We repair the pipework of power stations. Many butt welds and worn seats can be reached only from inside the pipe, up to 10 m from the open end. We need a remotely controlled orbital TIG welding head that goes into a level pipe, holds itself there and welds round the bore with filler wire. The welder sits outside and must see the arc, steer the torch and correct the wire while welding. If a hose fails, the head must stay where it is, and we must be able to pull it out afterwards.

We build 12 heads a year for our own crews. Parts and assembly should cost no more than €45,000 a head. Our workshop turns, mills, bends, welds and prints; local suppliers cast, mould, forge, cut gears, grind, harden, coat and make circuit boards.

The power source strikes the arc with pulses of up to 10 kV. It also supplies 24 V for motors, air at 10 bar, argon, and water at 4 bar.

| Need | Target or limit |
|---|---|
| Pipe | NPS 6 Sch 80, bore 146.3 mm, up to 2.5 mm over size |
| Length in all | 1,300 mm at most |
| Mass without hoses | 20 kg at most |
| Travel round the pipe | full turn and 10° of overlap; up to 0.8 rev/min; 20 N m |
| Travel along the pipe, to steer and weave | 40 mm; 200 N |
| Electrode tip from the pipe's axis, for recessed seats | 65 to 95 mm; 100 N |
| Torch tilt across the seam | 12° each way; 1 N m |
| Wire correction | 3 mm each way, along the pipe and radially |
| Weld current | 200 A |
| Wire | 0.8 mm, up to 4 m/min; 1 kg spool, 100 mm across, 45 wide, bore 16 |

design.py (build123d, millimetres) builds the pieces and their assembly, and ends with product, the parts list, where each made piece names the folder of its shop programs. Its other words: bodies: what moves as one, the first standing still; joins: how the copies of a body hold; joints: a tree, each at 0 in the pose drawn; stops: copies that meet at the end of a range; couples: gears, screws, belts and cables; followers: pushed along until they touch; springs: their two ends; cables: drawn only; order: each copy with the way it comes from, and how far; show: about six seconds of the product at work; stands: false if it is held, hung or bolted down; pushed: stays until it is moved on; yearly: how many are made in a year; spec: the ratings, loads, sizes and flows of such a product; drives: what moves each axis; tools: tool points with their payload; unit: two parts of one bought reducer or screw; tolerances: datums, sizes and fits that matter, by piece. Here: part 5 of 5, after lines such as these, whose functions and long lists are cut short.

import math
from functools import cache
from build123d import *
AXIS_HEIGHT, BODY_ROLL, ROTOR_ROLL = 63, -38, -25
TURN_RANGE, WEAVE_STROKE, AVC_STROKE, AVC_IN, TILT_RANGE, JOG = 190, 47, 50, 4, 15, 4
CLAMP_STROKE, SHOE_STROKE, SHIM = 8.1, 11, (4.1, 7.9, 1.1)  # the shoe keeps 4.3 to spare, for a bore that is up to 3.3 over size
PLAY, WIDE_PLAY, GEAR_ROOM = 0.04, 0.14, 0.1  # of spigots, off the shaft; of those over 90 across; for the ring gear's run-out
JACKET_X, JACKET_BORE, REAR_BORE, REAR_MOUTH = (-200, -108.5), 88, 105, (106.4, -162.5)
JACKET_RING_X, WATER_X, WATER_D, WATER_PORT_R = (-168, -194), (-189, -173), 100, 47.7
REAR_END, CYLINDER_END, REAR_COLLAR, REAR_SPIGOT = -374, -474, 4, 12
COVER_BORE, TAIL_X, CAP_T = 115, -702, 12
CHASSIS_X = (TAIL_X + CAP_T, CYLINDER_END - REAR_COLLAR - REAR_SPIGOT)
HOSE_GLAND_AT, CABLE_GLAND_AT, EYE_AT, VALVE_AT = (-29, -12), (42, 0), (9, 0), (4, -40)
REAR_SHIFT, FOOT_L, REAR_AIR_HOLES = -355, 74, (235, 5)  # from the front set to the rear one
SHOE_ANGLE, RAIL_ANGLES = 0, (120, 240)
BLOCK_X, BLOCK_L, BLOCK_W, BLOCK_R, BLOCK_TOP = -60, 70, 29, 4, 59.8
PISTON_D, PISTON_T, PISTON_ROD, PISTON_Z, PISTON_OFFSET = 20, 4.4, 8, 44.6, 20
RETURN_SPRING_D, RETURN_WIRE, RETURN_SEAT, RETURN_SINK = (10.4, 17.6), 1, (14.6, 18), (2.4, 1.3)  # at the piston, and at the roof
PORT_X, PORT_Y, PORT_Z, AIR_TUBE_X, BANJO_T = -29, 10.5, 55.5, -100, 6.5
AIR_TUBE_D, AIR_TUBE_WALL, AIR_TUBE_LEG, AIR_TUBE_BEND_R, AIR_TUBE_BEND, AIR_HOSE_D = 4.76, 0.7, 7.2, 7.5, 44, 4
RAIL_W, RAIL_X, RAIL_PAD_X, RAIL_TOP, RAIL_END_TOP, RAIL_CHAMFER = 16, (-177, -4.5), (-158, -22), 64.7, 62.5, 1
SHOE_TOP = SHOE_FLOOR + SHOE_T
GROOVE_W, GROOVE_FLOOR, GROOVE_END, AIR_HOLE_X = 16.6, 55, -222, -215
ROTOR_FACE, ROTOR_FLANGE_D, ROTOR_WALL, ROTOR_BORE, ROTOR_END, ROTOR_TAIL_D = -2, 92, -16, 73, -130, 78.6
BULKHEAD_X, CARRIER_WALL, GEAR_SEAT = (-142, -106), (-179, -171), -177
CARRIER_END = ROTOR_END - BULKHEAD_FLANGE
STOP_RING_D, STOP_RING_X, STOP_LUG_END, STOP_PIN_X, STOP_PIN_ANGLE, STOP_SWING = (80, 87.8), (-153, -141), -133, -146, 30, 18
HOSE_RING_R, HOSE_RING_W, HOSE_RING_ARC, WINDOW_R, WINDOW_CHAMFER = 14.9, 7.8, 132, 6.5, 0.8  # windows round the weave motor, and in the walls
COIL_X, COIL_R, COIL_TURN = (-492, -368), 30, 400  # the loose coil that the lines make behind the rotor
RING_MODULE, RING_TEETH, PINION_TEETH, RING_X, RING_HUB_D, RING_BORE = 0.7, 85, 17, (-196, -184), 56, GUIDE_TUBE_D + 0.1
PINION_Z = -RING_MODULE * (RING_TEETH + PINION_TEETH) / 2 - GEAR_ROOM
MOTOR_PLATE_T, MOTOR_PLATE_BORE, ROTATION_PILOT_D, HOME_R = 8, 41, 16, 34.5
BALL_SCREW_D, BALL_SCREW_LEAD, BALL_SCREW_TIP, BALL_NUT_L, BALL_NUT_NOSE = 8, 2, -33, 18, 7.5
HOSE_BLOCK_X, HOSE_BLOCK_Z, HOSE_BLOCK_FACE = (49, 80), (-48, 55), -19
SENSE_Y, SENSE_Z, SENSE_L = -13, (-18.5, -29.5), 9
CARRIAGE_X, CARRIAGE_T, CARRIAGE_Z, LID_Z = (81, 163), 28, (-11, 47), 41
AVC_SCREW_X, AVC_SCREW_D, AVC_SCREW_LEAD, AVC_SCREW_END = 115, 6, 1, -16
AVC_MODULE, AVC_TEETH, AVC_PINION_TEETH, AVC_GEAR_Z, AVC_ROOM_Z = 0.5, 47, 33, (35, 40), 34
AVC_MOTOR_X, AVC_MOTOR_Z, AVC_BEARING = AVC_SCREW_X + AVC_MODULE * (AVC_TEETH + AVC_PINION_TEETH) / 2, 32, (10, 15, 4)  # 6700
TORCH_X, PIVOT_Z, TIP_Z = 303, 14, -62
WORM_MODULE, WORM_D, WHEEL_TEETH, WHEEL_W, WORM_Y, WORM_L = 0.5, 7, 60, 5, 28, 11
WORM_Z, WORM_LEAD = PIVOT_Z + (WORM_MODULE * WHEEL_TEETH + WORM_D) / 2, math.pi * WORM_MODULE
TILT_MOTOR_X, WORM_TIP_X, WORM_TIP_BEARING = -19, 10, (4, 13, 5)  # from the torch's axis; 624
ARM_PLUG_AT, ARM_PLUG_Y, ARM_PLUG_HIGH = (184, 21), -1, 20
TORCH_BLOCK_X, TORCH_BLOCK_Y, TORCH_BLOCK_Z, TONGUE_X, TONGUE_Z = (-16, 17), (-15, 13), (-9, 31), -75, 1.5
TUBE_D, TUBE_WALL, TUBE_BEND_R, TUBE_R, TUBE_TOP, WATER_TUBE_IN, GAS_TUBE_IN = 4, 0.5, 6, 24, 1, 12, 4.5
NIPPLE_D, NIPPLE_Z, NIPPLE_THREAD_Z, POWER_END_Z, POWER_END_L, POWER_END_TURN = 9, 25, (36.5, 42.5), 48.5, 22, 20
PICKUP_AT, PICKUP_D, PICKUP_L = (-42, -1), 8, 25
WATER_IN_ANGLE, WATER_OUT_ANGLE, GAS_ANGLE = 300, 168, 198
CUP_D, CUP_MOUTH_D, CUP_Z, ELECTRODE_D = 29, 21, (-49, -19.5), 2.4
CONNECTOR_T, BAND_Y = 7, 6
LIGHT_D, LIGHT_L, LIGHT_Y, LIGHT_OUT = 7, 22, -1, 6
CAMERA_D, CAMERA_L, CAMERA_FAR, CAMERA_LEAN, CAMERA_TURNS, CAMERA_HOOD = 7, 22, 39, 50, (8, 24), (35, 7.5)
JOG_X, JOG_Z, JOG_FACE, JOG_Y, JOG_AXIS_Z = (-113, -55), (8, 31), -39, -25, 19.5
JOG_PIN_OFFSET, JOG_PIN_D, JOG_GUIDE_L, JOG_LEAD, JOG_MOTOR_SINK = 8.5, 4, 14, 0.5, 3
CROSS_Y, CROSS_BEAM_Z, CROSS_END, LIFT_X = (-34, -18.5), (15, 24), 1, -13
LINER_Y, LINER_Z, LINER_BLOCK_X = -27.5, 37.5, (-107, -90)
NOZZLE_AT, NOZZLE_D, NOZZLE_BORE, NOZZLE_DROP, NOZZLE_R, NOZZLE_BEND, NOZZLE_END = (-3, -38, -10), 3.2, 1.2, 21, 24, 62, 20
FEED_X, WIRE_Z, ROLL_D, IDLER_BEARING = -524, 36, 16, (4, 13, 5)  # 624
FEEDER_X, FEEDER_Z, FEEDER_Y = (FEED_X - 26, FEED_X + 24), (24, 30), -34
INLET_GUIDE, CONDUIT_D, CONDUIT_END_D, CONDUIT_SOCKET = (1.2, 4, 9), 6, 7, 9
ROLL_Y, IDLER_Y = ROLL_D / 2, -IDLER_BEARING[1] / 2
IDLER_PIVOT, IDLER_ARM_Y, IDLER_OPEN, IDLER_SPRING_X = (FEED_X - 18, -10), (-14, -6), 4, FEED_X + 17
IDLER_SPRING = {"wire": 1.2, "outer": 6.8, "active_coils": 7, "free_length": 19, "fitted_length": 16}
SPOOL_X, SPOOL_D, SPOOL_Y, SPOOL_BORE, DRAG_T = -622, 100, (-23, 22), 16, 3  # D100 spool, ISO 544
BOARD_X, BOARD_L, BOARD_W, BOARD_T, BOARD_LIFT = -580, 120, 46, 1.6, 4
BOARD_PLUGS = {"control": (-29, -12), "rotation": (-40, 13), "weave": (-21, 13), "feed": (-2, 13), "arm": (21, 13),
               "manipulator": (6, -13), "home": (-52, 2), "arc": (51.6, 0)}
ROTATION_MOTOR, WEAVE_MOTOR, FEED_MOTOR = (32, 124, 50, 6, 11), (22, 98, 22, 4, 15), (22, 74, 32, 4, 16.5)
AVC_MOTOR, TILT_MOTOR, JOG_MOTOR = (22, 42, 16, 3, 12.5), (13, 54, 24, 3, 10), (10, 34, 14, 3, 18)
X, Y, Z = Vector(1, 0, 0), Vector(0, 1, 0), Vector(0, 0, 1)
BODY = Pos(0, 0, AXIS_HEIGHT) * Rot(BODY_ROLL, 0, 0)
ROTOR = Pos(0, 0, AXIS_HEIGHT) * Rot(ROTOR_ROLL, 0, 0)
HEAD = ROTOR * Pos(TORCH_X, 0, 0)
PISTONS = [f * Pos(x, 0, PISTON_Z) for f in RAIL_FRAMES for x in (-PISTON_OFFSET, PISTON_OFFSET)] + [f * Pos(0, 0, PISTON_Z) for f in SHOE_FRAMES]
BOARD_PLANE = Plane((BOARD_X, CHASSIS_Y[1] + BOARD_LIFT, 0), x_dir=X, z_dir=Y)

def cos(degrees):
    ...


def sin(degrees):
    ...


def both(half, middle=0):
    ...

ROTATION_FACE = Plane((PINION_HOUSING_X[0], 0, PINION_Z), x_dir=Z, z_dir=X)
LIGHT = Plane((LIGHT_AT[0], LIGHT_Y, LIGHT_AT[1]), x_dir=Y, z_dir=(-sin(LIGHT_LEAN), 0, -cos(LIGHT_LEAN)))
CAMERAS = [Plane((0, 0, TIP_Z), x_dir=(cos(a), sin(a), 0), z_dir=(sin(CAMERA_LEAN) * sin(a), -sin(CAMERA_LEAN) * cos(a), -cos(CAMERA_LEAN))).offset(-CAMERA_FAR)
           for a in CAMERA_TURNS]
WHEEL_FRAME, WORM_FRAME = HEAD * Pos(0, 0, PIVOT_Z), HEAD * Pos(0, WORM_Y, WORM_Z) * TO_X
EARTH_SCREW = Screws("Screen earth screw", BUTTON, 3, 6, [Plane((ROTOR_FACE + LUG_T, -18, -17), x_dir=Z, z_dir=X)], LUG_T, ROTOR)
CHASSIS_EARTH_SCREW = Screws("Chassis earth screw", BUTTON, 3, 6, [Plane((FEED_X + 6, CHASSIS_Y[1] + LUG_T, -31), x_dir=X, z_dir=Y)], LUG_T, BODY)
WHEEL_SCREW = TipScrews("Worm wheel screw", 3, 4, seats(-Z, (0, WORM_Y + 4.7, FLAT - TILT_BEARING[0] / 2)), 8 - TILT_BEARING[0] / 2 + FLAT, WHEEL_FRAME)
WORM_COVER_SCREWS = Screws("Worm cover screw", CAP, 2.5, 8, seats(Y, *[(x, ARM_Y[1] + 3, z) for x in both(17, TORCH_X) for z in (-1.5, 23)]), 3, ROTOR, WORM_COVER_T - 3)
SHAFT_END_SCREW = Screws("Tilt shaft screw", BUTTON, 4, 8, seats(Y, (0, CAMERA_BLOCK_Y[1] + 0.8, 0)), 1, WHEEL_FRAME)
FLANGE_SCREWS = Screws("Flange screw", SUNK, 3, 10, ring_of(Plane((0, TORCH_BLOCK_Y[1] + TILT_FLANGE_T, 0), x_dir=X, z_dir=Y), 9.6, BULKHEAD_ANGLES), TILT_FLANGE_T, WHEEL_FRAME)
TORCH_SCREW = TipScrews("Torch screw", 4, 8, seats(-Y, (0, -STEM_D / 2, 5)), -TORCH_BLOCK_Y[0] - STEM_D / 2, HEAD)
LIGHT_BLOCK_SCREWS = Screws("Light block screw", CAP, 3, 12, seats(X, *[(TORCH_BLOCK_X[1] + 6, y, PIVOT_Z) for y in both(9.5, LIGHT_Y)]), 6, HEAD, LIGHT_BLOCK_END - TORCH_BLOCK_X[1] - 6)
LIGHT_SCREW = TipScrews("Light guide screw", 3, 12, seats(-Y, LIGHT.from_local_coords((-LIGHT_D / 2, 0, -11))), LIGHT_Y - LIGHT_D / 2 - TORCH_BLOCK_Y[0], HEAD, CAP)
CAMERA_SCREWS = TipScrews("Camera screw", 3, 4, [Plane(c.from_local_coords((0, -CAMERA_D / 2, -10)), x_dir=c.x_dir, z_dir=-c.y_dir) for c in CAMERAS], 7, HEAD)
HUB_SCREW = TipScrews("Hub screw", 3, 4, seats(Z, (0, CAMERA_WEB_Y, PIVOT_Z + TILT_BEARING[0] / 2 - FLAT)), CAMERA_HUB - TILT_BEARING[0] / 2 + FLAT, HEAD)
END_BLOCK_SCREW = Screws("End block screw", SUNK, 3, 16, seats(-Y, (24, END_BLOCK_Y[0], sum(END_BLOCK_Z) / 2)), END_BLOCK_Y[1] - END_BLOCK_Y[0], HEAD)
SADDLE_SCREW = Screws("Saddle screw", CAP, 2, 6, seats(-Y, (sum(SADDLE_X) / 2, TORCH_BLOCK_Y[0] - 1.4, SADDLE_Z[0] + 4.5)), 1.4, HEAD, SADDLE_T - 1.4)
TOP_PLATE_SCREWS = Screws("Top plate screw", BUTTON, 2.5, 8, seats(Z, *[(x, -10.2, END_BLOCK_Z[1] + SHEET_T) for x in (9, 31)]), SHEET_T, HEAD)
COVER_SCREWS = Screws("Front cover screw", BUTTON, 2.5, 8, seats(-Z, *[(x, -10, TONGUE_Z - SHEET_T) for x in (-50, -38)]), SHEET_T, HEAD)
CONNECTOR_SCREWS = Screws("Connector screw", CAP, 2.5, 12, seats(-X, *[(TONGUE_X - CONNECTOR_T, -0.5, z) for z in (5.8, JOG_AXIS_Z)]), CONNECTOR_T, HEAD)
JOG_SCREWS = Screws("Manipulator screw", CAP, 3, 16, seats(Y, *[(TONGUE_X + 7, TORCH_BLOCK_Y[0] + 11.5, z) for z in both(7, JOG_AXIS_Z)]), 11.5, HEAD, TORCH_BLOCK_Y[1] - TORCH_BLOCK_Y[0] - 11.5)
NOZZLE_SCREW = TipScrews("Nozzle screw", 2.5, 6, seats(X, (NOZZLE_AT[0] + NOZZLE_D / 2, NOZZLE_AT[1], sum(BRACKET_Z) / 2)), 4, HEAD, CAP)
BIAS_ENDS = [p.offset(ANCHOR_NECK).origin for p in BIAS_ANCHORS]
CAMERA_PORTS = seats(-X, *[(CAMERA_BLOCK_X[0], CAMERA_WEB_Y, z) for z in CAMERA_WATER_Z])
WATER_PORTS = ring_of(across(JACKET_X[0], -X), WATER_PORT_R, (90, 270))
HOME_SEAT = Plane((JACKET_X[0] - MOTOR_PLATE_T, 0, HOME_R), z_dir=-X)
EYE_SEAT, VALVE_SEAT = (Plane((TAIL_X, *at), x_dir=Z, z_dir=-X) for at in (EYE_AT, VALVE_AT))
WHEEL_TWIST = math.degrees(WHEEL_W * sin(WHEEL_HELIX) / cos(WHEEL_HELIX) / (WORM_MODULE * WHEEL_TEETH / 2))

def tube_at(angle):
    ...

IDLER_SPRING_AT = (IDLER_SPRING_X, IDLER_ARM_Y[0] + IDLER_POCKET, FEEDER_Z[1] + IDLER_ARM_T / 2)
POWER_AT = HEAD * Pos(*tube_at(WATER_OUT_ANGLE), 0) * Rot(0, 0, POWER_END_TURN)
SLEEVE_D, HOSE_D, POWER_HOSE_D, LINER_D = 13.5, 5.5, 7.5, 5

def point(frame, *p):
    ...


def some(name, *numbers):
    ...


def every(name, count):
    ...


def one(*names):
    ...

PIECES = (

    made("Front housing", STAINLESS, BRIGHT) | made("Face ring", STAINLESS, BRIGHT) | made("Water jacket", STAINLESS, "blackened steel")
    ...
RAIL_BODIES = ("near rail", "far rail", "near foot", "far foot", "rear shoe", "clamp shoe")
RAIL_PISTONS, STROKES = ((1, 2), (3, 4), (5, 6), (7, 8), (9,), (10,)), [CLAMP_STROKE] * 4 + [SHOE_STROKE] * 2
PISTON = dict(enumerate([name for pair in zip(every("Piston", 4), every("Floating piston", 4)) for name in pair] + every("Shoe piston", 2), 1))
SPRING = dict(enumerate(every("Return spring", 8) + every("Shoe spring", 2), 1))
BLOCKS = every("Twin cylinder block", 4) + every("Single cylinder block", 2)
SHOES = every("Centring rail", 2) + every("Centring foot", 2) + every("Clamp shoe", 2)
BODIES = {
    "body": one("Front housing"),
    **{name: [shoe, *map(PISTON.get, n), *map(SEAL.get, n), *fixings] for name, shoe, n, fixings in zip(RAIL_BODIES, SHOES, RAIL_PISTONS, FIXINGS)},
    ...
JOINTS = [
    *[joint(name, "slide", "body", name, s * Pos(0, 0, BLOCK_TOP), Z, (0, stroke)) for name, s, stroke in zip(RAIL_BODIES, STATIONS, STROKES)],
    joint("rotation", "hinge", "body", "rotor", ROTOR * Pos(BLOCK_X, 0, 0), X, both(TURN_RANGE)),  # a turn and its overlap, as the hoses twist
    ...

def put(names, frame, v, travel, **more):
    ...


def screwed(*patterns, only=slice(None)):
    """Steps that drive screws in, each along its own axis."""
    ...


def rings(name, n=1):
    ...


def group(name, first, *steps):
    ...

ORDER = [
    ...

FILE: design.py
    group("tilt shaft", one("Tilt shaft"), put(one("Tilt stop pin"), HEAD, Y, 10)),
    group("head", one("Torch block"), put(["@torch"], HEAD, -Z, 50), *screwed(TORCH_SCREW), put(one("Arc voltage pickup"), HEAD, Z, 30), put(one("Power cable end"), HEAD, Z, 10),
          put(["@tilt shaft"], HEAD, Y, 10), *screwed(FLANGE_SCREWS), put(one("Light block"), HEAD, X, 10), *screwed(LIGHT_BLOCK_SCREWS),
          put(one("Light guide tip"), HEAD * LIGHT.location, Z, 25), *screwed(LIGHT_SCREW), put(one("End block"), HEAD, -Y, 15), *screwed(END_BLOCK_SCREW),
          put(one("Hose saddle"), HEAD, -Y, 15), put(one("Camera connector"), HEAD, -X, 10), *screwed(SADDLE_SCREW, CONNECTOR_SCREWS),
          put(["@manipulator"], HEAD, -Y, 15), *screwed(JOG_SCREWS), put(one("Top plate"), HEAD, Z, 15), *screwed(TOP_PLATE_SCREWS),
          put(one("Front cover"), HEAD, -Y, 45), *screwed(COVER_SCREWS)),
    put(["@head"], HEAD, -Y, 40),
    put(one("Worm wheel"), HEAD, Y, 30, lead=round(360 * WHEEL_W / WHEEL_TWIST), at=point(WHEEL_FRAME, 0, 0, 0)), *screwed(WHEEL_SCREW),
    group("worm cover", one("Worm cover"), put(rings("Tilt bearing", 2), HEAD, -Y, 10)),
    put(["@worm cover"], HEAD, Y, 18), *screwed(WORM_COVER_SCREWS), put(one("Tilt shaft spacer", "Spring anchor"), HEAD, Y, 12),
    group("cameras", one("Camera block"), *[put(some("Camera", n), HEAD * p.location, Z, 32) for n, p in enumerate(CAMERAS, 1)], *screwed(CAMERA_SCREWS),
          put(every("Camera water nipple", 2), HEAD, -X, 10), put(one("Camera water plug") + some("Spring anchor", 2), HEAD, Z, 10)),
    put(["@cameras"], HEAD, Y, 12), put(one("Tilt shaft washer"), HEAD, Y, 10), *screwed(SHAFT_END_SCREW, HUB_SCREW), {"put": one("Bias spring"), "in_place": "opened"},
    put(one("Collet body"), HEAD, -Z, 25), put(one("Cup insulator"), HEAD, -Z, 25), put(one("Gas cup"), HEAD, -Z, 25), put(one("Collet"), HEAD, Z, 100),
    put(one("Electrode"), HEAD, -Z, 80), put(one("Back cap"), HEAD, Z, 45), put(one("Wire nozzle"), HEAD, -Z, 22), *screwed(NOZZLE_SCREW),
    put(one("Liner ferrule"), HEAD, Z, 7), {"put": every("Cable tie", 3), "in_place": "tied"}]

# Supply. The welding power source holds all amplifiers, the cooler, the gas and air valves and the stop circuit; its stop button
# cuts the arc and all seven amplifiers, and leaves the clamp's air on.
#   weld current  5 to 250 A DC, electrode negative: a water-cooled power cable (8 mm2 of braid in a 7.5 mm hose, the torch's water return),
#                 whose swaged end screws onto the power nipple; the work lead goes straight to the pipe
#   servo lines   24 V, 2 A peak each: control cable, board J1; J2 rotation motor, J3 weave motor, J4 feed motor. The rotation's amplifier
#                 is limited to 0.21 A, which gives 21 N m, and the weave's to 285 N; together they are held to 289 N at the pads
#   small motors  24 V or 12 V, 0.5 A peak each: J5 and the white cable to AVC and tilt motors; J6 and the thin black one to both jog motors
#   +24 V, 0.3 A  J1; feeds the home switch (J7) and the board's regulator
#   +5 V, 0.1 A   the board's regulator; feeds the seven encoders, whose A and B lines run in each motor's cable and back through J1
#   arc voltage   0 to 25 V, 80 V open, for the AVC amplifier. The pickup beside the power nipple blocks the starter's kilovolts and limits a short
#                 to 8 mA; its two leads go by the hose block and the cream leads to J8, where the lead from the work clamp joins the return
#   screen        the control cable's, through its gland to the chassis, and by a lead of its own round the bearings to the rotor. The power source
#                 earths it through a capacitor only, and no sense lead touches the frame, so no thin wire can carry weld current back
#   flat band     straight through to the vision console: two legs of the light guide, four strands of 5 V and video, and the camera block's water
#   air 10 bar    through the check valve to the rear and then the front cylinders; a second hose pilots the valve to unclamp
#   body water    1 l/min: through the hose gland to the jacket's nipples
FRAME_OF = {"body": BODY, "rotor": ROTOR, "slide": ROTOR, "carriage": ROTOR, "head": ROTOR, "cross slide": ROTOR, "lift slide": ROTOR}
CREAM, TAN, WHITE, RUBBER = "#d9c7a0 plastic", "#a9865c plastic", "#ece6da plastic", "black rubber"


def on(body, *points):
    return [(body, (FRAME_OF[body] * Pos(*p)).position) for p in points]


def cable(d, finish, *runs):
    """A cable through its points, heading at each as the arc through its neighbours does."""
    stops = [stop for run in runs for stop in run]
    through = []
    for k, (body, p) in enumerate(stops):
        back, ahead = p - stops[max(k - 1, 0)][1], stops[min(k + 1, len(stops) - 1)][1] - p
        course = back * ahead.length ** 2 + ahead * back.length ** 2 if back.length and ahead.length else back + ahead
        through.append([body, list(p), list(course.normalized())])
    return {"d": d, "finish": finish, "through": through}


def on_ring(x, r, angle):
    return x, r * cos(angle), r * sin(angle)


def coil(angle):
    """About 70 mm of slack, which takes up the rotor's twist and the weave's stroke; it ends in the guide tube's mouth."""
    return on("body", *[on_ring(COIL_X[0] + (COIL_X[1] - COIL_X[0]) * t, HOSE_RING_R + (COIL_R - HOSE_RING_R) * sin(180 * t) ** 2,
                                angle + ROTOR_ROLL - BODY_ROLL + COIL_TURN * (1 - t + sin(360 * t) / (4 * math.pi))) for t in (k / 10 for k in range(11))])


def through_rotor(angle, middle, front, body="rotor"):
    """In the guide tube, round the weave motor at an angle from y, and through the windows of bulkhead and front wall."""
    return on(body, *[on_ring(x, HOSE_RING_R, angle) for x in (-320, -280, -212, -190, -168)], (BULKHEAD_X[0], *middle), (BULKHEAD_X[1], *middle), (ROTOR_WALL - 12, *front), (ROTOR_WALL + 5, *front))


def coiled(angle, *way_on):
    return coil(angle) + through_rotor(angle, *way_on)


def from_gland(slot):
    """From outside, through the hose gland, and under the spool's spindle to the feeder."""
    y, z = HOSE_GLAND_AT[0] + slot[0], HOSE_GLAND_AT[1] + slot[1]
    return on("body", (TAIL_X - 70, y, z), (TAIL_X - 32, y, z), (TAIL_X + CAP_T, y, z), (SPOOL_X - 28, y - 6.5, z - 14), (SPOOL_X, y - 6, z - 17), (SPOOL_X + 35, y - 5.5, z - 15), (FEED_X - 22, y + 7, z + 4))


def from_board(plug, z):
    """From a plug of the board, through the notch in the chassis."""
    at = BOARD_PLANE.from_local_coords((*BOARD_PLUGS[plug], BOARD_T + 9))
    return on("body", at, (min(at.X + 22, CHASSIS_X[1] - 28), at.Y, (at.Z + z) / 2), (CHASSIS_X[1] - 18, 40, z), (CHASSIS_X[1] - 12, 27, z))


def in_station(angle, *points):
    return on("body", *[(Rot(angle, 0, 0) * Pos(*p)).position for p in points])


def air_drop(angle, side, hole):
    """From a banjo of the rear set down through its hole into the body."""
    x = AIR_TUBE_X + REAR_SHIFT
    return in_station(angle, (x, side * BLOCK_W / 2, PORT_Z), (x, side * 4, PORT_Z + 0.5)) + in_station(hole, (x, side * 0.5, 52.8), (x, -side * 1.5, 43))


def on_head(*points):
    return on("head", *[Vector(TORCH_X, 0, 0) + Vector(p) for p in points])


def spiral(body, points, r, pitch):
    """Round a cable through these points."""
    path = Edge.make_spline([Vector(p) for p in points])
    return on(body, *[(path.location_at(s / path.length) * Pos(r * cos(360 * s / pitch), r * sin(360 * s / pitch))).position
                      for s in (k * pitch / 4 for k in range(int(4 * path.length / pitch)))])


def lug(screw):
    """Where a lead enters the ring terminal under a screw."""
    return [screw.where[0].from_local_coords((x, 0, 0.7)) for x in (9, 13)]


TORCH_HOSE_ENDS = [(TORCH_X + tube_at(a)[0], tube_at(a)[1]) for a in (WATER_IN_ANGLE, GAS_ANGLE)]
TORCH_HOSE_WAYS = [[(238, -19, 60), (258, -21, 61.5), (277, -24, 62.5), (301, -24.5, 57), (316, -23, 39), (316.5, -21.8, 18), (*TORCH_HOSE_ENDS[0], 4)],
                   [(238, -21, 55.5), (254, -21, 53), (269, -19, 44), (278.5, -10, 37), (*TORCH_HOSE_ENDS[1], 24)]]
POWER_END = [(HEAD.inverse() * POWER_AT * Pos(-x, 0, POWER_END_Z)).position for x in (POWER_END_L - 8, POWER_END_L)]
SLEEVE_IN = on("slide", (92, -22.5, -8), (98, -23.5, 0), (103, -24, 12), (106, -24, 31), (112, -21.5, 49), (127, -14.5, 58))
SLEEVE_OUT = on("carriage", (149, -16, 56.5)) + on("head", (169, -19, 52), (183, -20, 50.5), (187, -20, 50.5), (191, -19.8, 50.7), (212, -19, 53.5), (234, -18, 57), (242, -18, 58.3))
WRAP = [(30, 17, 47), (34, 4, 59), (35, -10, 53), (42, -23, 38), (56, -30.5, 25), (71, -31.2, 19), (98, -35, 16), (123, -35, 23)]
WRAP_END = [(147, -30, 32), (162, -22, 38), (169, -9, 48), (177, -2, 56)]
LIGHT_JOIN, LIGHT_BACK = (-48, 14.5, 36), LIGHT.offset(LIGHT_OUT - LIGHT_L).origin
BAND_ENDS = [*[on("head", (214, 9, 28 - 3.4 * k), (231, 14.5, 37.5 - 3.4 * k)) + on_head(LIGHT_JOIN) for k in (0, 1)],
             *[on("head", *[(TORCH_X + TONGUE_X - CONNECTOR_T - x, BAND_Y, 28 - 3.4 * k) for x in (4, 0)]) for k in (2, 3, 4, 5)],
             *[on("carriage", (222, 14, 2.5 - 3.4 * k), (244, 31, 2 - 4 * k)) + on_head(*[p.offset(out).origin for out in (14, 3)]) for k, p in enumerate(CAMERA_PORTS)]]
CABLES = [
    # torch: water in, gas, and the power cable; each slides through the rotor with the weave, and runs on unbroken inside the braided sleeve
    *[cable(d, CREAM, from_gland(slot), coiled(angle, middle, front, "slide"), on("slide", *points)) for d, slot, angle, middle, front, points in (
        (5, (6.5, 6), 138, (-20, 7.5), (-22, 14), [(24, -16, 15), (45, -12, 12.3), (56, -12.2, 9), (66, -12.5, 0), (73, -13.5, -7.5), (80, -18.5, -10.5), (87, -22, -8.5), (93, -22.5, -2)]),
        (5, (-6.5, 6), 158, (-20, 2), (-16.5, 12), [(24, -14, 9.5), (45, -12, 7), (54, -12.2, 3.8), (63, -12.5, -5), (71, -13.2, -13), (79, -19, -16), (87, -24, -13.5), (94, -24, -4)]),
        (POWER_HOSE_D, (0, 7.5), 183, (-20, -4.6), (-18.5, 4), [(24, -14, 3), (45, -12, 0.8), (52, -12, -2), (60, -12, -11), (70, -12.6, -20.5), (80, -17.5, -22), (89, -20.5, -17), (96, -21.5, -6)]))],
    cable(SLEEVE_D, CREAM, SLEEVE_IN, SLEEVE_OUT),
    *[cable(HOSE_D, WHITE, on("head", *points, (*end, TUBE_TOP - 5))) for points, end in zip(TORCH_HOSE_WAYS, TORCH_HOSE_ENDS)],
    cable(POWER_HOSE_D, CREAM, on("head", (234, -16.3, 56.2), (246, -11, 53.5)), on_head(*POWER_END[::-1])),
    # wire: from the spool through the rolls, conduit and liner; the conduit twists in the middle of the coil, where a bow gives it slack for weave and tilt
    cable(0.8, "copper", on("body", (SPOOL_X + 4, 0, SPOOL_D / 2 - 3.4), (SPOOL_X + 40, 0, WIRE_Z + 5), (FEED_X - 26, 0, WIRE_Z), (FEED_X - 10, 0, WIRE_Z), (FEED_X, -0.1, WIRE_Z), (FEED_X + 10, 0, WIRE_Z), (FEEDER_X[1], 0, WIRE_Z))),
    cable(CONDUIT_D, RUBBER, on("body", (FEEDER_X[1], 0, WIRE_Z), (FEEDER_X[1] + 10, 0, WIRE_Z), (-470, 5, 32), (-448, 17, 19), (-425, 22, 0), (-402, 16, -12), (-378, 5, -14)),
          on("rotor", (-345, -4, -1), (-315, -5, 10)), through_rotor(116, (-17, 14), (-19, 21))[1:],
          on("slide", (12, -23.5, 17), (33, -26.5, 3), (57, -30.5, -9.5), (73, -31, -15), (104, -33, -17), (129, -34, -7)), on("carriage", (152, -33, 13)),
          on("head", (172, -30, 30), (190, LINER_Y, LINER_Z), (TORCH_X + sum(LINER_BLOCK_X) / 2, LINER_Y, LINER_Z))),
    cable(LINER_D, WHITE, on("head", (TORCH_X + sum(LINER_BLOCK_X) / 2, LINER_Y, LINER_Z), (220, LINER_Y, LINER_Z), (250, -30, 39), (285, -34, 40), (301, -36, 35), (307, -38, 22)),
          on("lift slide", (302.5, -38.8, 7), (TORCH_X + NOZZLE_AT[0], NOZZLE_AT[1], -4), (TORCH_X + NOZZLE_AT[0], NOZZLE_AT[1], NOZZLE_AT[2] - 4))),
    # motors and sensors
    cable(8, RUBBER, on("body", (TAIL_X - 70, *CABLE_GLAND_AT), (TAIL_X - 24, *CABLE_GLAND_AT), (TAIL_X + CAP_T, *CABLE_GLAND_AT), (TAIL_X + 36, 44, 3), (BOARD_X - 60, 48.5, 8)), from_board("control", 0)[:1]),
    cable(4, RUBBER, from_board("rotation", -15), on("body", (-484, 14, -23), (-455, 4, -36), (-420, 3, -37.5), (REAR_END - 6, 4, -35), (ROTATION_FACE.origin.X - ROTATION_MOTOR[1], 4, PINION_Z + 2))),
    cable(3, RUBBER, from_board("weave", -9), on("body", (-497, 9, -4), (-470, 5, -3), (-380, 4, -3)), on("rotor", (-310, 0, 0), (GEAR_SEAT - WEAVE_MOTOR[1], 0, 0))),
    cable(3, RUBBER, from_board("feed", -15)[:3], on("body", (CHASSIS_X[1] - 12, 29, -16), (CHASSIS_X[1] - 14, 15, -32), (FEED_X + FEED_MOTOR[0] / 2 - 0.5, ROLL_Y + 1, -45))),
    cable(2.5, RUBBER, from_board("home", 15)[:3], on("body", (-488, 30, 16), (-455, 30, 22), (-400, 26, 27), (-320, 14, 34), (-250, 3, HOME_R), (HOME_SEAT.origin.X - 12, 0, HOME_R))),
    cable(5, WHITE, from_board("arm", 8)[:3], on("body", (-505, 20, 12), (-503, 4, 15)), coiled(62, (17, 13), (18, 19)), on("slide", (16, 20, 29), *WRAP),
          on("carriage", *WRAP_END, *[(ARM_PLUG_AT[0], ARM_PLUG_Y, ARM_PLUG_AT[1] + ARM_PLUG_HIGH + z) for z in (8, 0)])),
    # its spiral wrap: the sleeve, and the ridge along the edge of its turns
    cable(7, WHITE, on("slide", (16, 20, 29), *WRAP), on("carriage", *WRAP_END)), cable(1.2, WHITE, spiral("slide", WRAP, 3.3, 7.5)),
    cable(3, RUBBER, on("carriage", (ARM_PLUG_AT[0], 22, ARM_PLUG_AT[1]), (ARM_PLUG_AT[0] + 8, 32, 26), (212, WORM_Y + 1, WORM_Z), (TORCH_X + TILT_MOTOR_X - TILT_MOTOR[1], WORM_Y, WORM_Z))),
    cable(3, RUBBER, on("carriage", (ARM_PLUG_AT[0], 22, ARM_PLUG_AT[1]), (ARM_PLUG_AT[0] - 3, 36, 20.5), (163, 41, 12), (142, 31, 0), (AVC_MOTOR_X, 18, CARRIAGE_Z[0] + 6), (AVC_MOTOR_X, AVC_MOTOR[0] / 2, CARRIAGE_Z[0] + 6))),
    cable(4, "#15100e plastic", from_board("manipulator", 1)[:3], on("body", (-508, 22, 5), (-504, 6, 11)), coiled(43, (23, 6), (22, 10)),
          on("slide", (12, 25, 22), (23, 19, 49), (27, 4, 65.5), (24, -9, 62.5), (25, -19, 50), (35, -26, 33), (57, -31, 16), (72, -31.5, 9.5), (100, -35, 7), (131, -34, 10)),
          on("head", (158, -27, 17), (TORCH_X + JOG_X[0] - 16, JOG_Y, JOG_AXIS_Z), (TORCH_X + JOG_X[1] - JOG_MOTOR_SINK - JOG_MOTOR[1], JOG_Y, JOG_AXIS_Z))),
    cable(2, RUBBER, on("head", (TORCH_X + JOG_X[0] + 15, -21, JOG_AXIS_Z), (TORCH_X + JOG_X[0] + 15, -13, JOG_AXIS_Z), (212, -7, 28), (230, -12, 38), (258, -23, 45)),
          on("cross slide", (TORCH_X + LIFT_X - 12, JOG_Y, 47), (TORCH_X + LIFT_X - JOG_MOTOR[0] / 2 + 0.5, JOG_Y, 47))),
    # arc voltage: the cream leads to the terminals, on through the sleeve to the pickup, its lead to the torch, and the lead from the work clamp
    *[cable(2.8, "#b9ab94 plastic", from_board("arc", -3 - 3 * k), on("body", (-504, 6, -11 - 3 * k)), coiled(204 + 11 * k, (-15, -11 - 4 * k), (-12, 17 + 4 * k), "slide"),
            on("slide", (4 + 4 * k, -13, 11 + 5 * k), (17 + 3 * k, -13, -10 + 3 * k), (29 + k, SENSE_Y, z + 3), (HOSE_BLOCK_X[0] - 10, SENSE_Y, z), (HOSE_BLOCK_X[0] - 7, SENSE_Y, z))) for k, z in enumerate(SENSE_Z[::-1])],
    *[cable(1.2, CREAM, on("slide", (HOSE_BLOCK_X[0] - 5 + SENSE_L, SENSE_Y, z), (end, SENSE_Y, z), (78, -14 - 2 * k, -26.5 - k), (91, -18 - k, -20), (98, -20 - k, -6))) for k, (z, end) in enumerate(zip(SENSE_Z, (59, 68)))],
    *[cable(1.2, CREAM, on("head", (238, -15 + s, 53)), on_head((-53, -9 + s, 46), *[(PICKUP_AT[0] - 1.5, PICKUP_AT[1] + 1.5 * s, TORCH_BLOCK_Z[1] + z) for z in (4, 0)])) for s in (-1, 1)],
    cable(2.4, "#b03a2e plastic", on_head((PICKUP_AT[0] + 2, PICKUP_AT[1], TORCH_BLOCK_Z[1]), (-35, 0.8, 35), (HEAD.inverse() * POWER_AT * Pos(-NIPPLE_D / 2, 0, TORCH_BLOCK_Z[1] + 2)).position)),
    cable(2, RUBBER, from_gland((9, -2)), on("body", (FEED_X + 6, -6, -2), (CHASSIS_X[1] - 16, 12, 1)), from_board("arc", 2)[::-1]),
    # the rotor's screen lead
    cable(2, "#6f9a3a plastic", on("body", *lug(CHASSIS_EARTH_SCREW), (CHASSIS_X[1] - 10, 38, -22), (CHASSIS_X[1] - 6, 28, -17), (-502, 10, -17)),
          coiled(226, (-20, -14), (-24.5, 8)), on("rotor", (3, -24.5, 4), (3, -20, -1.5), *lug(EARTH_SCREW)[::-1])),
    # the flat band, whose sag takes up the weave; from it the light guide's trunk and the cameras' leads
    *[cable(3.2, TAN, from_gland((-8.5 + 3.4 * (k % 6), 1.5 - 3.4 * (k // 6))), on("body", (FEED_X + 8, -8, 12 - 3.4 * k)), coiled(28 - 12.5 * k, (16, 7.5 - 3.4 * k), (16, 3 - 3.4 * k)),
            on("slide", (72, 19, -17 - 2.9 * k), (112, 20, -20 - 3.5 * k)), on("carriage", (150, 19, -15 - 3.6 * k), (172, 14, -2 - 3.7 * k)),
            on("head", (198, 8, 18 - 3.8 * k)), end) for k, end in enumerate(BAND_ENDS)],
    cable(4, TAN, on_head(LIGHT_JOIN, (-24, 14.5, 38), (0, 12, 46), (15, 6, 54), (30, 1, 55), *[(LIGHT_BACK.X, LIGHT_Y, z) for z in (45, 38, LIGHT_BACK.Z)])),
    *[cable(2, RUBBER, on_head((TONGUE_X - CONNECTOR_T / 2, BAND_Y - 3 * k, TONGUE_Z + 0.5), (TONGUE_X + 3, 13, -5 - 2 * k)), on("carriage", (247, 31, -7 - 2 * k)),
            on_head((-36, 52 - 2 * k, -9 - 2 * k), *[c.offset(-back).origin for back in (38, CAMERA_L + 6, CAMERA_L)])) for k, c in enumerate(CAMERAS)],
    # clamp air: supply and pilot, the feed to the rear set, and the link to the front set; then the body's water
    *[cable(AIR_HOSE_D, RUBBER, on("body", *[VALVE_SEAT.from_local_coords((0, y, z)) for z in (70, end)])) for y, end in ((0, 26), (10, 20))],
    cable(AIR_HOSE_D, RUBBER, on("body", VALVE_SEAT.offset(-9).origin, VALVE_SEAT.offset(-18).origin, (SPOOL_X - 30, 7, -48), (SPOOL_X, 8, -53.3), (SPOOL_X + 40, 14, -47), (FEED_X - 20, 22, -36), (FEED_X, 22, -33),
                                 (-498, 21.5, -23), (-480, 22.5, -18), (-466, 25, -19)), air_drop(RAIL_ANGLES[1], -1, REAR_AIR_HOLES[0])[::-1]),
    cable(AIR_HOSE_D, RUBBER, air_drop(SHOE_ANGLE, 1, REAR_AIR_HOLES[1]), in_station(0, (-444, -4, 35), (-420, 0, 37.5), (-365, 0, 37.5)), in_station(320, (-320, 0, 46)), in_station(275, (-280, 0, 49)),
          in_station(RAIL_ANGLES[1], (-240, 0, 44), (AIR_HOLE_X - 7, 0, 46), (AIR_HOLE_X, 0, 53.5), (AIR_HOLE_X + 7, 0, 58.8), (-190, 0, 57.6), (-150, 3, 57.4), (-114, 5, 57.4), (-103, 0, 56.6),
                     (AIR_TUBE_X, -8, PORT_Z), (AIR_TUBE_X, -BLOCK_W / 2, PORT_Z))),
    *[cable(5, "#3a6ea5 plastic", from_gland((s * 5.5, -6.8)), on("body", *points, (-290, s * 41, -2), (JACKET_X[0] - 40, s * WATER_PORT_R, 0), (JACKET_X[0] - 11, s * WATER_PORT_R, 0)))
      for s, points in ((-1, [(-490, -29, -18), (-450, -33.5, -17.5), (-410, -35, -14.5), (-370, -36, -10)]), (1, [(FEED_X, -9, -20), (-498, 2, -27), (-450, 21, -31), (-410, 29, -24), (-370, 35, -13)]))]]

WEAVE, HALF_TURN = 12.5, TURN_RANGE - 10
product = {
    "name": "Orbital bore welding head",
    "yearly": 12,
    "pieces": PIECES,
    "bodies": BODIES,

    "joins": [
        *[[ring, seat, "press"] for ring, seat in [
            *[(name, "Rotor-1") for name in some("Rod bush", 1, 2)], *[(name, "Rotor bulkhead-1") for name in some("Rod bush", 3, 4)],
            *[(name, "Carriage-1") for name in every("AVC bush", 4)], *zip(every("Stop collar", 2), every("AVC rod", 2)),
            *[(name, "Rotor-1") for name in every("Main bearing inner ring", 2)], *[(name, "Front housing-1") for name in every("Main bearing outer ring", 2)],
            *[(name, "Pinion housing-1") for name in every("Pinion needle bearing", 2)], *zip(every("Shoe pin", 2), every("Clamp shoe", 2)),
            one("Worm tip bearing inner ring", "Worm"), one("Lip seal", "Front housing"), one("Pinion pin", "Rotation pinion"), one("AVC screw pin", "Frame"),
            *[(name, "Feeder block-1") for name in one("Idler stop pin", "Wire inlet guide") + every("Bridge pin", 2)], one("Roll bearing outer ring", "Feeder bridge"),
            one("Rotor pin", "Rotor bulkhead"), one("Stop dog", "Rotor bulkhead"), one("Stop ring pin", "Water jacket"), one("Tilt stop pin", "Tilt shaft"),
            *[(name, "Hose block-1") for name in every("Sense terminal", 2)],
            # rubber that is squeezed into its hole and holds by its spring or its lips
            one("Cable boot", "Manipulator housing"), one("Lead grommet", "Manipulator housing"), one("Air line grommet", "Rear housing")]],
        # the torch and the air tubes are silver brazed by hand, with a flame
        *[[name, "Torch jacket-1", "solder"] for name in one("Torch body", "Gas tube", "Water tube", "Power tube")], [*one("Gas tube", "Torch body"), "solder"],
        [*one("Power nipple", "Power tube"), "solder"], *[[name, f"Air tube-{k // 2 + 1}", "solder"] for k, name in enumerate(every("Tube banjo", 8))],
        *[[*pair, "glue"] for pair in (one("Guide tube", "Ring gear"), one("Guide cuff", "Guide tube"), one("Arc voltage pickup", "Torch block"))],
        [*one("Arm plug", "Arm socket"), "press"],  # its sleeve latches in the socket
        *[[ferrule, tube, "crimp"] for ferrule, tube in zip(every("Hose ferrule", 2) + one("Liner ferrule"), one("Water tube", "Gas tube", "Wire nozzle"))],
        [*one("Collet", "Electrode"), "clamp"]],
    "joints": JOINTS,
    "stops": [
        *[{"joint": name, "at": at, "between": [moving, fixed]} for name, fixed, shoe, n, stroke in zip(RAIL_BODIES, BLOCKS, SHOES, RAIL_PISTONS, STROKES)
          for at, moving in ((0, shoe), (stroke, PISTON[n[0]]))],
        *[{"joint": name, "at": at, "between": pair} for name, end, pair in (("rotation", TURN_RANGE, one("Stop ring", "Stop ring pin")), ("stop ring", STOP_SWING, one("Stop ring", "Stop ring pin")),
                                                                            ("tilt", TILT_RANGE, one("Tilt stop pin", "Arm"))) for at in both(end)],
        {"joint": "weave", "at": WEAVE_STROKE / 2, "between": one("Push tube", "Rotor")}, {"joint": "weave", "at": -WEAVE_STROKE / 2, "between": one("Ball nut", "Rotor bulkhead")},
        {"joint": "AVC", "at": -AVC_IN, "between": one("Carriage lid", "Stop collar")}, {"joint": "AVC", "at": AVC_STROKE - AVC_IN, "between": one("Carriage", "Frame")},
        {"joint": "wire in-out", "at": -JOG, "between": one("Cross slide", "Manipulator housing")}, {"joint": "wire in-out", "at": JOG, "between": one("Cross slide", "Guide screw")},
        {"joint": "wire up-down", "at": -JOG, "between": one("Lift slide", "Cross slide")}, {"joint": "wire up-down", "at": JOG, "between": ["Lift slide-1", "Guide screw-3"]},
        # with no wire between them
        {"joint": "idler arm", "at": 0, "between": one("Idler outer ring", "Feed roll")}, {"joint": "idler arm", "at": IDLER_OPEN, "between": one("Idler arm", "Idler stop pin")}],
    "followers": [{"joint": "stop ring", "between": one("Stop ring", "Stop dog"), "pushed": True}],
    "couples": [
        {"follows": "rotation motor", "drive": "rotation", "ratio": -RING_TEETH / PINION_TEETH, "between": one("Rotation pinion", "Ring gear")},
        {"follows": "weave motor", "drive": "weave", "ratio": -360 / BALL_SCREW_LEAD, "between": one("Ball screw", "Ball nut"), "unit": True},
        {"follows": "AVC nut", "drive": "AVC", "ratio": -360 / AVC_SCREW_LEAD, "between": one("AVC nut", "AVC screw")},
        {"follows": "AVC motor", "drive": "AVC nut", "ratio": -AVC_TEETH / AVC_PINION_TEETH, "between": one("AVC pinion", "AVC nut")},
        {"follows": "tilt motor", "drive": "tilt", "ratio": -WHEEL_TEETH, "between": one("Worm", "Worm wheel")},
        {"follows": "cross motor", "drive": "wire in-out", "ratio": -360 / JOG_LEAD, "between": one("Jog spindle", "Cross slide")},
        {"follows": "lift motor", "drive": "wire up-down", "ratio": -360 / JOG_LEAD, "between": ["Jog spindle-2", "Lift slide-1"]},
        # the wire lies between roll and idler, turns the idler and draws the spool round
        {"follows": "idler", "drive": "wire feed", "between": one("Idler outer ring", "Feed roll"), "friction": True}],
    "springs": [
        *[{"copy": SPRING[n], "from": [name, point(PISTONS[n - 1], 0, 0, PISTON_T - RETURN_SINK[0])],
           "to": ["body", point(PISTONS[n - 1], 0, 0, PISTON_T + stroke + RETURN_SINK[1])]} for name, numbers, stroke in zip(RAIL_BODIES, RAIL_PISTONS, STROKES) for n in numbers],
        {"copy": "Bias spring-1", "from": ["carriage", point(HEAD, *BIAS_ENDS[0])], "to": ["head", point(HEAD, *BIAS_ENDS[1])]},  # 0.17 to 0.45 N m, against 0.09 of weight
        {"copy": "Idler spring-1", "from": ["body", point(BODY * Pos(*IDLER_SPRING_AT), 0, -IDLER_SPRING["fitted_length"], 0)], "to": ["idler arm", point(BODY, *IDLER_SPRING_AT)]}],
    "drives": [
        # at 10 bar a rail's two pistons give 314 N each and a shoe's 415 N, less spring and seal: with the shoes at the bottom
        # six pads hold 289 N along the pipe or 21 N m about it
        *[{"joint": name, "by": [cylinders, PISTON[n[0]]], "rated": rated, "peak": peak, "speed": 20}
          for name, cylinders, n, (rated, peak) in zip(RAIL_BODIES, BLOCKS, RAIL_PISTONS, [(540, 580)] * 4 + [(380, 390)] * 2)],
        {"joint": "rotation", "by": one("Rotation motor", "Rotation motor shaft"), "rated": 20, "peak": 21, "speed": 6},
        {"joint": "weave", "by": one("Weave motor", "Weave motor shaft"), "rated": 200, "peak": 285, "speed": 25},
        {"joint": "AVC", "by": one("AVC motor", "AVC motor shaft"), "rated": 100, "peak": 150, "speed": 10},
        {"joint": "tilt", "by": one("Tilt motor", "Tilt motor shaft"), "rated": 1.55, "peak": 2, "speed": 6},
        {"joint": "wire in-out", "by": one("Jog motor", "Jog spindle"), "rated": 20, "peak": 30, "speed": 1.5},
        {"joint": "wire up-down", "by": ["Jog motor-2", "Jog spindle-2"], "rated": 20, "peak": 30, "speed": 1.5},
        {"joint": "wire feed", "by": one("Feed motor", "Feed motor shaft"), "rated": 0.4, "peak": 0.8, "speed": 600}],
    "tools": [{"on": "Electrode-1", "at": point(HEAD, 0, 0, TIP_Z), "payload_kg": 0}],  # it carries only its own torch
    "cables": CABLES,
    "order": ORDER,
    "show": [
        {"move": {**{name: RAIL_TOP + CLAMP_STROKE - top for name, top in zip(RAIL_BODIES, [RAIL_TOP] * 4 + [SHOE_TOP] * 2)}, "rotation": -HALF_TURN / 2, "weave": -WEAVE}, "seconds": 1},
        {"move": {"AVC": 30, "tilt": 10, "wire in-out": 2, "wire up-down": -2}, "seconds": 0.8},
        *[{"move": {"rotation": -HALF_TURN / 2 + 45 * k, "weave": WEAVE * (-1) ** (k + 1), "tilt": 10 * (-1) ** k, "wire feed": 360 * k, "spool": 60 * k}, "seconds": 0.6, "steady": True} for k in range(1, 7)],
        {"move": {"AVC": 0, "tilt": 0, "weave": 0, "wire in-out": 0, "wire up-down": 0}, "seconds": 0.6},
        {"move": {**{name: 0 for name in RAIL_BODIES}, "rotation": 0}, "seconds": 1}],
    "stands": False,  # the pipe holds it by its rails, feet and shoes
    # the spigots that keep the weave's four bushes and the ring gear in line
    "tolerances": {name: {"features": [{"at": [x, 0, d / 2], "size": size} for x in places]} for name, d, size, places in (
        ("Rotor", ROTOR_BORE, "H6", [ROTOR_END + 3]), ("Gear carrier", ROTOR_BORE, "H6", [CARRIER_END - 3]), ("Rotor bulkhead", ROTOR_BORE - PLAY, "h6", [ROTOR_END + 3, CARRIER_END - 3]))},
    "spec": {"grams": 18000, "volts": 24, "loads": [
        {"joint": "rotation", "newton_metres": 20}, {"joint": "weave", "newtons": 200}, {"joint": "AVC", "newtons": 100}, {"joint": "tilt", "newton_metres": 1}], "flows": [
        {"of": "water", "bar": 4, "bore": 2, **{end: point(BODY, *port.offset(15).origin) for end, port in zip(("in", "out"), WATER_PORTS)}},
        {"of": "water", "bar": 4, "bore": 2, "in": point(HEAD, *tube_at(WATER_IN_ANGLE), TUBE_TOP - 1), "out": point(POWER_AT, 1 - POWER_END_L, 0, POWER_END_Z)},
        {"of": "water", "bar": 4, "bore": 1.5, **{end: point(HEAD, *port.offset(7).origin) for end, port in zip(("in", "out"), CAMERA_PORTS)}},
        {"of": "argon", "bar": 0.2, "bore": 1, "in": point(HEAD, *tube_at(GAS_ANGLE), TUBE_TOP - 1), "out": point(HEAD, CUP_MOUTH_D / 4, 0, CUP_Z[0] + 2)}]}}
